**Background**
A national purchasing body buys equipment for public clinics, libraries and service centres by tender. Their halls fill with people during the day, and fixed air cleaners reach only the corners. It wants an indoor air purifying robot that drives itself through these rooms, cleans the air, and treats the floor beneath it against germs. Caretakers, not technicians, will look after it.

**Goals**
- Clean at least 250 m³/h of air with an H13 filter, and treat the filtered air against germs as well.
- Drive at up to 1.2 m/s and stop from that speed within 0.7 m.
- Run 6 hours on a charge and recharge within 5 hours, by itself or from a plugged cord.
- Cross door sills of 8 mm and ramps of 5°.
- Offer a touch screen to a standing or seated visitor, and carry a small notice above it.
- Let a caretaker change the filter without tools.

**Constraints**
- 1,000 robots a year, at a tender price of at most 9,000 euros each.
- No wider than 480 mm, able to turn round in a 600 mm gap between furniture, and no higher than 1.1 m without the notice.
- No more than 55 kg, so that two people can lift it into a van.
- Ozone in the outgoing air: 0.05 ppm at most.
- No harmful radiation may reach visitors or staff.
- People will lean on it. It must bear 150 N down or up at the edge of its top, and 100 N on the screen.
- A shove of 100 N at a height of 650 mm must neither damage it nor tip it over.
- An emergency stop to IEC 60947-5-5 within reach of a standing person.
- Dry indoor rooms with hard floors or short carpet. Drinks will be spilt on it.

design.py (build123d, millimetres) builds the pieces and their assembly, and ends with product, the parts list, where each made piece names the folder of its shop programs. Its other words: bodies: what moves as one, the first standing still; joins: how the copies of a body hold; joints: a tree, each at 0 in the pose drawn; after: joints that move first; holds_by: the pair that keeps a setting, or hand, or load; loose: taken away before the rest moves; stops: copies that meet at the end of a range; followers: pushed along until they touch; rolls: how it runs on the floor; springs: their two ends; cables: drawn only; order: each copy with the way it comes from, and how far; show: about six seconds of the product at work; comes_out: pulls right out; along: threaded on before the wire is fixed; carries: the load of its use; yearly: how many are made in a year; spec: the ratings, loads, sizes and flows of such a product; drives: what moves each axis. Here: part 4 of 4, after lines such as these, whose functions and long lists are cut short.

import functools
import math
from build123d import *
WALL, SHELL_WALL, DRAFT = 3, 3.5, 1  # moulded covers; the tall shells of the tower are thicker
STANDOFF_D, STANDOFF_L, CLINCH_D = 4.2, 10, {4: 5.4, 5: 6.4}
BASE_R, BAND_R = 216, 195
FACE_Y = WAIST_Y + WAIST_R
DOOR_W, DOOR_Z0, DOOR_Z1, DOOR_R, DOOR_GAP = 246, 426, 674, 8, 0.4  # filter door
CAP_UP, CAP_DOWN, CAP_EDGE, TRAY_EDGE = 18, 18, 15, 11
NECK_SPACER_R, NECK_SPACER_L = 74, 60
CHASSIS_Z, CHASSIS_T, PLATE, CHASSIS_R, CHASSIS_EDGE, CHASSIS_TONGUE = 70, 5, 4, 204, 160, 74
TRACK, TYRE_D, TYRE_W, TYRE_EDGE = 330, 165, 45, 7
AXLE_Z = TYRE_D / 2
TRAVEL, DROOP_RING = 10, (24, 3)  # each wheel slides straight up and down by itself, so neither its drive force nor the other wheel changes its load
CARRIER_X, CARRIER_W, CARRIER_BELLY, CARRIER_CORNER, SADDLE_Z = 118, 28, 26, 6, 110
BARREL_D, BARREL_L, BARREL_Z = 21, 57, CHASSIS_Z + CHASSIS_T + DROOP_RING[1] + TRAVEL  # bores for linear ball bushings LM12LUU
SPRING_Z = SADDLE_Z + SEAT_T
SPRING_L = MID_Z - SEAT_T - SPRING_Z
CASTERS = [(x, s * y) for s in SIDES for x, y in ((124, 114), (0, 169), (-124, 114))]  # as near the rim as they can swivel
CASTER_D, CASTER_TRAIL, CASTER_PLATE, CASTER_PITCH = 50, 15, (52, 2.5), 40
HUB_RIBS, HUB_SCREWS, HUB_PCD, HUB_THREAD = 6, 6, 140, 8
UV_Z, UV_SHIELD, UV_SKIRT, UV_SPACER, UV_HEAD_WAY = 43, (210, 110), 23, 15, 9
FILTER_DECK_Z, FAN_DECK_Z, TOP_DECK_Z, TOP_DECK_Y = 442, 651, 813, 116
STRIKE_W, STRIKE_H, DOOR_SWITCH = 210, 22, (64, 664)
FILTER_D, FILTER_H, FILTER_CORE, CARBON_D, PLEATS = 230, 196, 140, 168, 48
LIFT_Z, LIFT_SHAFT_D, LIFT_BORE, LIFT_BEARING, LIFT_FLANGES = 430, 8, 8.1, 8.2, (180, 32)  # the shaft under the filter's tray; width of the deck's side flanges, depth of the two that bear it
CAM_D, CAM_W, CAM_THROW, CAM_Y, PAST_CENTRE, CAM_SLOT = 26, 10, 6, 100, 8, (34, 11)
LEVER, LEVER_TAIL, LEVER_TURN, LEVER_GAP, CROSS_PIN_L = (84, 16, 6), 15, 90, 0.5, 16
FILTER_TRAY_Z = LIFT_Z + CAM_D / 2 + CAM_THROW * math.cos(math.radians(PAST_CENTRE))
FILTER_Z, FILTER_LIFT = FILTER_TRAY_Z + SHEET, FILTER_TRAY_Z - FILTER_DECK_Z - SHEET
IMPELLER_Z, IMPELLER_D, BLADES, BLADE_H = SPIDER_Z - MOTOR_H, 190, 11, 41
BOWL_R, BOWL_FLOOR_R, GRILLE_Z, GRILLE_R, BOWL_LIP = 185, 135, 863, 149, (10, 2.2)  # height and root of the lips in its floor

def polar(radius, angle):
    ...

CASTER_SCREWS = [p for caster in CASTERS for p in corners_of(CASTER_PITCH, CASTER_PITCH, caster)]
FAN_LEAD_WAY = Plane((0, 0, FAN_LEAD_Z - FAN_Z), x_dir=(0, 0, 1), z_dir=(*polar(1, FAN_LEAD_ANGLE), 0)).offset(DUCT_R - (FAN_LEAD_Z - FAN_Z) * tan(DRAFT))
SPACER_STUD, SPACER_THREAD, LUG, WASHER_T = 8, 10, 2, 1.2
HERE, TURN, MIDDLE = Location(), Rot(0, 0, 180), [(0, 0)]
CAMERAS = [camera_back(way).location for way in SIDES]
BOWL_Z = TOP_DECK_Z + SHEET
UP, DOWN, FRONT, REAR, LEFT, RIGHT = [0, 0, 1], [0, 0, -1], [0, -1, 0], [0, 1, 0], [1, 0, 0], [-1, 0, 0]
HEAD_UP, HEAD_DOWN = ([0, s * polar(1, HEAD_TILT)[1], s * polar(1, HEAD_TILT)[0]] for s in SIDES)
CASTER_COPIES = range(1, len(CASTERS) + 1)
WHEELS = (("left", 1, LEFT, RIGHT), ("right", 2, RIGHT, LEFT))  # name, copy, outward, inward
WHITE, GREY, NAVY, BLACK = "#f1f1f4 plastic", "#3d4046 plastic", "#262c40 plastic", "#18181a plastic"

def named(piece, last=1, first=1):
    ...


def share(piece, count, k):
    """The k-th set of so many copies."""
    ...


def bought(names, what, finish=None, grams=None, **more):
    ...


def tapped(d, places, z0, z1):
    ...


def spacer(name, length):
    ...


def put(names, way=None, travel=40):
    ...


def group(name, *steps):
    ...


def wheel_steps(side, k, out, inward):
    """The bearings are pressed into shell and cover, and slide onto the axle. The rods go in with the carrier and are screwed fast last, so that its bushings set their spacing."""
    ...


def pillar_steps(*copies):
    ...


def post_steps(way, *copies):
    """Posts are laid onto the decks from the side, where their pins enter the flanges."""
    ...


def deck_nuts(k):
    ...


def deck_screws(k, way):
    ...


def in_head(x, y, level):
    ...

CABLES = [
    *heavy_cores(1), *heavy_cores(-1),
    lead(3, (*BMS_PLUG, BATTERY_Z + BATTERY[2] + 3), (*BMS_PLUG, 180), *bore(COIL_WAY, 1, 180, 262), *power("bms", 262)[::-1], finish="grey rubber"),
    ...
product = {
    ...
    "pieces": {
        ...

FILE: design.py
        **bought("Bowl seal", "self-adhesive EPDM foam tape 5 x 4, 1.2 m", "black foam", 3, material="foam"), **bought("Deck washer", "large washer ISO 7093 M5", "zinc steel", 1.5, material="steel"),
        **bought("Door magnet", "MAGNET 10x3"), **bought("Cable bushing", "split snap bushing 22 mm, nylon", BLACK, 1, material="PA6"),
        **spacer("UV spacer", UV_SPACER), **spacer("Outlet spacer", GRILLE_Z - BOWL_Z - WALL),
        **bought("Neck spacer", f"hexagon spacer M4 x {NECK_SPACER_L}, female-female", "zinc steel", 18, material="steel",
                 threads=[*tapped(4, MIDDLE, 0, SPACER_THREAD), *tapped(4, MIDDLE, NECK_SPACER_L, NECK_SPACER_L - SPACER_THREAD)]),
        **bought("Standoff", "STANDOFF M3x10"), **bought("Duct insert", "INSERT M4x8"), **bought("Top deck nut", "CLINCH M4"), **bought("Deck nut", "CLINCH M5"),
        **bought("Drop sensor screw, Board screw, Lidar screw, Speaker screw, Camera screw, Sensor screw, Cone screw, Tray screw, Inverter screw, Thread-locked encoder screw", "ISO7045 M3x6"),
        **bought("Thread-locked hub screw, UV board screw", "ISO7045 M3x10"), **bought("Heat sink screw", "ISO7380 M4x30"), **bought("Thread-locked stop screw", "ISO4762 M4x6"),
        **bought("Thread-locked driver screw, Computer screw, Receiver screw, Stand screw, Bracket screw, Nylon-patch isolator screw", "ISO7380 M4x6"),
        **bought("UV frame screw, Receiver plate screw, Thread-locked fan motor screw, Cap screw, Grille screw, Lower skirt screw, Rear shell screw, Duct screw", "ISO7380 M4x8"),
        **bought("Neck screw, Upper skirt screw", "ISO7380 M4x12"), **bought("Cap plate screw", "ISO7380 M4x16"), **bought("Thread-locked caster screw", "ISO7380 M5x8"), **bought("Strap screw", "ISO7380 M5x10"),
        **bought("Seat screw, Guide screw, Post screw", "ISO7380 M5x16"), **bought("Deck screw", "ISO7380 M5x30"), **bought("Thread-locked rod screw, Pillar screw", "ISO4762 M6x16"),
        **bought("Thread-locked clamp screw", "ISO4762 M6x20"),
        **bought("Ring board screw, Front camera screw, Ozone sensor screw", "TAPPING 2.9x9.5"), **bought("Front shell screw", "TAPPING 4.2x13"),
    },
    "bodies": {
        "frame": ["Chassis plate-1"],
        **{f"{side} carrier": [*[f"{piece}-{k}" for piece in ("Wheel carrier", "Axle clamp", "Spring seat", "Seat screw", "Axle", "Stator key", "Stator", "Stator winding", "Hall board", "Encoder head", "Shell bearing inner", "Cover bearing inner")],
                               *share("Ball bushing", 2, k), *share("Thread-locked clamp screw", 2, k), *share("Thread-locked encoder screw", 2, k)] for side, k, *_ in WHEELS},
        **{f"{side} wheel": [*[f"{piece}-{k}" for piece in ("Hub shell", "Tyre", "Magnet ring", "Hub cover", "Encoder ring", "Shell bearing outer", "Cover bearing outer")], *share("Thread-locked hub screw", HUB_SCREWS, k)] for side, k, *_ in WHEELS},
        **{f"caster fork {k}": [f"Caster fork-{k}"] for k in CASTER_COPIES}, **{f"caster wheel {k}": [f"Caster wheel-{k}"] for k in CASTER_COPIES},
        "fan": ["Fan rotor-1"],
        "door": ["Filter door-1", *named("Door magnet", 4)],
        "filter lift": ["Lift shaft-1", "Filter lever-1", *named("Filter cam", 2), *named("Lift pin", 3)], "filter tray": ["Filter tray-1"],
        "filter": ["HEPA filter-1", "Carbon filter-1", "Pre-filter-1", "Filter gasket-1"],
    },
    "joins": [
        *[[f"{a}-{k}", f"{b}-{k}", how] for k in (1, 2) for a, b, how in (
            ("Tyre", "Hub shell", "glue"), ("Magnet ring", "Hub shell", "glue"), ("Encoder ring", "Hub cover", "glue"), ("Stator", "Axle", "press"),
            ("Shell bearing outer", "Hub shell", "press"), ("Cover bearing outer", "Hub cover", "press"))],
        *[[bushing, f"Wheel carrier-{k}", "glue"] for k in (1, 2) for bushing in share("Ball bushing", 2, k)], *[[f"Droop ring-{k}", f"Guide rod-{k}", "press"] for k in range(1, 5)],
        *[[f"Pillar pin-{k}", f"Pillar-{k}", "press"] for k in range(1, 9)], *[[pin, f"Post-{k}", "press"] for k in range(1, 5) for pin in share("Deck pin", 3, k)],
        # standoffs and nuts are self-clinching, and the bushings snap in; their collars and barbs are left off
        *[[standoff, f"{sheet}-1", "press"] for standoff, sheet in zip(named("Standoff", 18), ["Mid deck"] * 12 + ["Fan deck"] * 4 + ["Filter deck"] * 2)],
        *[[bushing, f"{sheet}-1", "press"] for bushing, sheet in zip(named("Cable bushing", 13), ["Chassis plate", "UV heat sink", *["Mid deck"] * 5, *["Upper plate"] * 2, "Filter deck", "Fan deck", *["Top deck"] * 2])],
        *[[nut, f"{sheet}-1", "press"] for k, sheet in enumerate(("Filter deck", "Fan deck", "Top deck"), 1) for nut in share("Deck nut", 4, k)],
        *[[nut, "Top deck-1", "press"] for nut in named("Top deck nut", 6)], *[[insert, "Fan duct-1", "press"] for insert in named("Duct insert", 4)],
        *[[pin, "Lift shaft-1", "press"] for pin in named("Lift pin", 3)],
        ["UV gasket-1", "UV window frame-1", "glue"], ["UV window-1", "UV gasket-1", "glue"], ["Plasma gasket-1", "Top deck-1", "glue"], ["Bowl seal-1", "Outlet bowl-1", "glue"],
        ["Battery pad-1", "Battery strap-1", "glue"], *[[pad, "Battery tray-1", "glue"] for pad in named("Battery pad", 3, 2)],
        ["Bulkhead-1", "Upper plate-1", "glue"], ["Fan lead grommet-1", "Fan duct-1", "press"], *[[grommet, "Chassis plate-1", "press"] for grommet in named("Drop lead grommet", 6)],
        *[[plug, "Cap top-1", "press"] for plug in named("Cap plug", 4)],
        ["Filter gasket-1", "HEPA filter-1", "glue"], ["Carbon filter-1", "HEPA filter-1", "glue"], ["Pre-filter-1", "HEPA filter-1", "press"],
        *[[f"{pane} window-1", "Front shell-1", "glue"] for pane in ("Front", "Upper camera", "Lower camera")], *[[magnet, "Filter door-1", "glue"] for magnet in named("Door magnet", 4)],
        *[[guide, "Cap tray-1", "glue"] for guide in named("Light guide", 4)], ["Screen gasket-1", "Cap top-1", "glue"], ["Screen-1", "Screen gasket-1", "glue"],
        *[[label, "Front skirt-1", "glue"] for label in ("Rating label-1", *named("Serial label", 2))], ["Main switch-1", "Rear skirt-1", "snap"],
        ["Sign foot-1", "Cap top-1", "glue"], ["Sign-1", "Sign stem-1", "clamp"],
    ],
    "joints": [
        *[{"name": f"{side} suspension", "type": "slide", "on": "frame", "moves": f"{side} carrier", "at": [out[0] * CARRIER_X, 0, BARREL_Z + BARREL_L / 2], "axis": UP, "range": [-TRAVEL, TRAVEL], "holds_by": "load"}
          for side, _, out, _ in WHEELS],
        *[{"name": f"{side} wheel", "type": "hinge", "on": f"{side} carrier", "moves": f"{side} wheel", "at": [out[0] * TRACK / 2, 0, AXLE_Z], "axis": LEFT} for side, _, out, _ in WHEELS],
        *[{"name": f"caster swivel {k}", "type": "hinge", "on": "frame", "moves": f"caster fork {k}", "at": [x, y, CHASSIS_Z - 7], "axis": UP} for k, (x, y) in enumerate(CASTERS, 1)],
        *[{"name": f"caster wheel {k}", "type": "hinge", "on": f"caster fork {k}", "moves": f"caster wheel {k}", "at": [x, y + CASTER_TRAIL, CASTER_D / 2], "axis": LEFT} for k, (x, y) in enumerate(CASTERS, 1)],
        {"name": "fan", "type": "hinge", "on": "frame", "moves": "fan", "at": [0, 0, IMPELLER_Z], "axis": DOWN},
        {"name": "door", "type": "slide", "on": "frame", "moves": "door", "at": [0, FACE_Y, (DOOR_Z0 + DOOR_Z1) / 2], "axis": REAR, "range": [0, 320], "loose": True},  # four magnets hold it, and it is lifted away, not slid
        {"name": "filter lever", "type": "hinge", "on": "frame", "moves": "filter lift", "at": [0, 0, LIFT_Z], "axis": REAR, "range": [0, LEVER_TURN], "after": {"door": 320}},  # the gasket holds it on its stop, past centre
        {"name": "filter tray", "type": "slide", "on": "frame", "moves": "filter tray", "at": [0, 0, FILTER_TRAY_Z], "axis": UP, "range": [-FILTER_LIFT, FILTER_DECK_Z + STANDOFF_L - FILTER_Z]},
        {"name": "filter", "type": "slide", "on": "filter tray", "moves": "filter", "at": [0, 0, FILTER_Z], "axis": REAR, "range": [0, 270], "comes_out": True, "after": {"door": 320, "filter lever": LEVER_TURN},
         "holds_by": ["Filter gasket-1", "Fan deck-1"]},
    ],
    "stops": [*[{"joint": f"{side} suspension", "at": -TRAVEL, "between": [f"Wheel carrier-{k}", f"Droop ring-{2 * k}"]} for side, k, *_ in WHEELS],
              *[{"joint": f"{side} suspension", "at": TRAVEL, "between": [f"Spring seat-{k}", f"Buffer-{k}"]} for side, k, *_ in WHEELS],
              *[{"joint": "filter lever", "at": at, "between": ["Filter lever-1", "Thread-locked stop screw-1"]} for at in (0, LEVER_TURN)]],
    "followers": [{"joint": "filter tray", "between": ["Filter tray-1", "Filter cam-1"], "toward": -1}],
    "springs": [{"copy": f"Wheel spring-{k}", "from": ["frame", [out[0] * CARRIER_X, 0, SPRING_Z + SPRING_L]], "to": [f"{side} carrier", [out[0] * CARRIER_X, 0, SPRING_Z]]} for side, k, out, _ in WHEELS],
    "drives": [*[{"joint": f"{side} wheel", "by": [f"Stator-{k}", f"Magnet ring-{k}"], "rated": 5, "peak": 12, "speed": 834} for side, k, *_ in WHEELS],  # 1.2 m/s
               {"joint": "fan", "by": ["Fan motor-1", "Fan rotor-1"], "rated": 0.165, "peak": 0.35, "speed": 15600}],  # 45 W at 2600 rpm
    "rolls": {"along": FRONT, "wheels": [*[[f"{side} wheel", f"Tyre-{k}"] for side, k, *_ in WHEELS], *[[f"caster wheel {k}", f"Caster wheel-{k}"] for k in CASTER_COPIES]]},
    "cables": CABLES,
    "order": [
        put("Chassis plate-1"), put(["Cable bushing-1", *named("Drop lead grommet", 6)], UP),
        *[put(f"Caster plate-{k}, Caster fork-{k}, Caster wheel-{k}", DOWN) for k in CASTER_COPIES], put(named("Thread-locked caster screw", len(CASTER_SCREWS)), DOWN, 80),
        put(named("Drop sensor", 6), DOWN), put(named("Drop sensor screw", 12), DOWN),
        group("UV unit", put("UV heat sink-1"), put("Cable bushing-2", UP), put("UV shield-1", DOWN), put(named("Thermal pad", 2), DOWN), put(named("UV board", 2), DOWN), put(named("UV board screw", 8), DOWN)),
        put("@UV unit", DOWN, 60), put(named("Heat sink screw", 4), DOWN, 60), put(named("UV spacer", 4), DOWN),
        group("UV pane", put("UV window frame-1"), put("UV gasket-1", UP), put("UV window-1", UP)), put("@UV pane", DOWN), put(named("UV frame screw", 4), DOWN),
        *[step for wheel in WHEELS for step in wheel_steps(*wheel)],
        put("Battery tray-1", UP, 120), put(named("Battery pad", 3, 2), UP), put("Battery-1", UP, 120), group("strap", put("Battery strap-1"), put("Battery pad-1", DOWN, 100)), put("@strap", UP, 100), put(named("Strap screw", 4), UP, 100),
        *pillar_steps(1, 2, 3, 4), put(named("Pillar screw", 4), DOWN, 80),
        put(named("Wheel spring", 2), UP, 60),
        group("electronics deck", put("Mid deck-1"), put(named("Standoff", 12), DOWN), put(named("Cable bushing", 7, 3), UP), put(named("Spring guide", 2), DOWN), put(named("Guide screw", 2), UP),
              put(named("Buffer", 2), DOWN), *pillar_steps(5, 6, 7, 8), put(named("Pillar screw", 8, 5), DOWN), put("Wheel driver-1", DOWN), put(named("Thread-locked driver screw", 4), DOWN)),
        put("@electronics deck", UP, 120), put(named("Pillar screw", 12, 9), UP), put("Power board-1, Base controller-1, Computer-1", UP, 140), put(named("Board screw", 12) + named("Computer screw", 4), UP, 50),
        group("receiver", put("Receiver plate-1"), put("Charging receiver-1", REAR), put(named("Receiver screw", 4), REAR)), put("@receiver", REAR), put(named("Receiver plate screw", 2), REAR),
        group("scanner", put("Lidar stand-1"), put("Lidar-1", UP), put(named("Lidar screw", 4), DOWN, 70)), put("@scanner", UP, 140), put(named("Stand screw", 4), UP, 130),
        group("lower camera", put("Camera bracket-1"), put("Depth camera-1", CAMERAS[0].z_axis.direction), put(named("Camera screw", 2), -CAMERAS[0].z_axis.direction, 15)),
        group("tower foot", put("Upper plate-1"), put([*named("Cable bushing", 9, 8), "Bulkhead-1", "Speaker-1"], UP), put("@lower camera", UP), put(named("Speaker screw", 2) + named("Bracket screw", 2), UP)),
        group("filter floor", put("Filter deck-1"), *deck_nuts(1), put(named("Standoff", 18, 17), DOWN), put("Cable bushing-10, Dust sensor-1, Gas sensor-1", UP), put(named("Sensor screw", 4), UP, 50),
              put("Thread-locked stop screw-1", REAR), put(named("Filter cam", 2), DOWN), put("Lift shaft-1", REAR, 270),
              put(named("Lift pin", 3, 2), [-v for v in (polar(1, PAST_CENTRE)[0], 0, polar(1, PAST_CENTRE)[1])], 25), put("Filter tray-1", UP, 80), put(named("Tray screw", 2), UP)),
        group("fan unit", put("Motor spider-1"), put(named("Fan isolator", 4), UP), put(named("Nylon-patch isolator screw", 4), DOWN), put("Fan motor-1, Fan rotor-1", DOWN), put(named("Thread-locked fan motor screw", 4), UP)),
        group("fan housing", put("Fan duct-1"), put(named("Duct insert", 4), DOWN), put("@fan unit", DOWN, 130), put(named("Nylon-patch isolator screw", 8, 5), UP), put("Fan lead grommet-1", FAN_LEAD_WAY.z_dir)),

        group("air unit", put("Fan deck-1"), *deck_nuts(2), put(named("Standoff", 16, 13), RIGHT, 15), put("Door switch-1", FRONT, 12), put("Door switch nut-1", REAR, 15), put("Cable bushing-11, Inlet cone-1", UP, 130), put(named("Cone screw", 3), UP),
              put("Air controller-1", LEFT), put(named("Board screw", 16, 13), LEFT), put("Plasma inverter-1", RIGHT), put(named("Inverter screw", 2), RIGHT)),
        group("tower top", put("Top deck-1"), *deck_nuts(3), put([*named("Top deck nut", 4), "Cable bushing-13", "Plasma gasket-1"], DOWN), put(named("Top deck nut", 6, 5), FRONT, 10), put("Cable bushing-12", UP),
              put("Depth camera-2", CAMERAS[1].z_axis.direction), put(named("Camera screw", 4, 3), -CAMERAS[1].z_axis.direction, 15)),
        group("tower", put("@filter floor"), *post_steps(LEFT, 1, 2), *deck_screws(1, LEFT), put("@air unit", RIGHT, 60), *deck_screws(2, LEFT), {"put": ["@tower top"], "path": [[-5, 0, 0], [0, 0, 50]]}, *deck_screws(3, LEFT),
              *post_steps(RIGHT, 3, 4), *[step for k in (1, 2, 3) for step in deck_screws(k, RIGHT)], put("@tower foot", DOWN), put(named("Post screw", 4), DOWN)),
        put("@tower", UP), put(named("Pillar screw", 16, 13), UP), {"put": ["@fan housing"], "path": [[0, 0, STRIKE_H - 1], [0, 300, 0]]}, put(named("Duct screw", 4), DOWN),
        put("Outlet bowl-1", UP), put("Bowl seal-1", UP), put(named("Outlet spacer", 4), UP, 70), put("Ozone sensor-1", UP), put(named("Ozone sensor screw", 2), UP),
        group("neck and grille", put("Outlet grille-1"), put("Neck-1", HEAD_UP), put(named("Neck spacer", 4), HEAD_UP, 70), put(named("Neck screw", 4), HEAD_DOWN)),
        put("@neck and grille", UP), put(named("Grille screw", 4), UP, 70),
        group("light ring", put("Cap tray-1"), put(named("Light guide", 4), HEAD_UP), put(named("Light ring board", 4), HEAD_UP), put(named("Ring board screw", 8), HEAD_UP)),
        put("@light ring", HEAD_UP), put("Cap plate-1", HEAD_UP), put(named("Cap plate screw", 4), HEAD_UP),
        group("lid", put("Cap top-1"), put("Screen gasket-1", HEAD_UP), put("Screen-1", HEAD_UP)), put("@lid", HEAD_UP), put(named("Cap screw", 4), HEAD_UP), put(named("Cap plug", 4), HEAD_UP),
        put("Front skirt-1", FRONT, 230), put(named("Upper skirt screw", 2) + named("Lower skirt screw", 2), FRONT, 100), put(["Rating label-1", *named("Serial label", 2)], FRONT, 170),
        group("rear cover", put("Rear skirt-1"), put("Main switch-1, Charging socket-1, Rear sonar-1, Dock sensor-1", REAR), put(["Socket nut-1", *named("Sensor nut", 2)], FRONT)),
        put("@rear cover", REAR, 230), put(named("Upper skirt screw", 4, 3) + named("Lower skirt screw", 4, 3), REAR, 60),
        group("face", put("Front shell-1"), put("Front window-1, Upper camera window-1, Lower camera window-1", REAR), put("Front camera-1", REAR), put(named("Front camera screw", 2), REAR)),
        put("@face", FRONT, 210), put(named("Front shell screw", 4), REAR, 30),
        group("plasma drawer", put("Plasma module-1"), put("Ozone catalyst-1", UP)), put("@plasma drawer", REAR, 300),
        group("cartridge", put("HEPA filter-1"), put("Carbon filter-1", UP, 210), put("Pre-filter-1", UP, 210), put("Filter gasket-1", UP)),
        put("@cartridge", REAR, 320), put("Filter lever-1", REAR), put("Lift pin-1", RIGHT, 25),  # the cartridge goes onto the lowered tray, and the lever then lifts it
        group("back", put("Rear shell-1"), put("Stop switch-1, Stop button-1", REAR), put("Stop nut-1", FRONT)), put("@back", REAR, 210), put(named("Rear shell screw", 4), REAR, 60),
        group("door with magnets", put("Filter door-1"), put(named("Door magnet", 4), FRONT)), put("@door with magnets", REAR),
        put("Sign foot-1, Sign stem-1", UP), put("Sign-1", UP),
    ],
    "show": [
        {"light": True, "seconds": 0.5},
        {"move": {"roll": 450, "fan": 1080}, "seconds": 2},
        {"move": {"left suspension": 6, "right suspension": 6, "fan": 1440}, "seconds": 0.5},
        {"move": {"left suspension": 0, "right suspension": 0, "fan": 1800}, "seconds": 0.5},
        {"move": {**{f"caster swivel {k}": 180 for k in CASTER_COPIES}, "fan": 2160}, "seconds": 0.7},
        {"move": {"roll": 0, "fan": 3240}, "seconds": 2},
    ],
    "carries": [{"on": ["Cap top-1"], "newtons": 100}],  # a hand that leans on the screen
    "spec": {"size": [432, 432, None], "grams": 46000, "volts": 25.2, "watts": 155, "run_hours": 7.2,
             "loads": [{"on": "Cap top-1", "newtons": 150, "way": DOWN, "at": list(in_head(0, CAP_EDGE - BAND_R, CAP_UP))},  # a hand on the cap's edge
                       {"on": "Cap tray-1", "newtons": 150, "way": UP, "at": list(in_head(BAND_R - TRAY_EDGE, 0, -CAP_DOWN))},  # a hand that pulls its rim up
                       {"on": "Front shell-1", "newtons": 100, "way": REAR, "at": [0, -FACE_Y, FAN_DECK_Z]}],  # a shove
             "flows": [{"of": "air", "bar": 0.0026, "in": [0, 0, FILTER_Z + FILTER_H / 2], "out": [120, 0, GRILLE_Z + 12], "bore": 5}]},
}
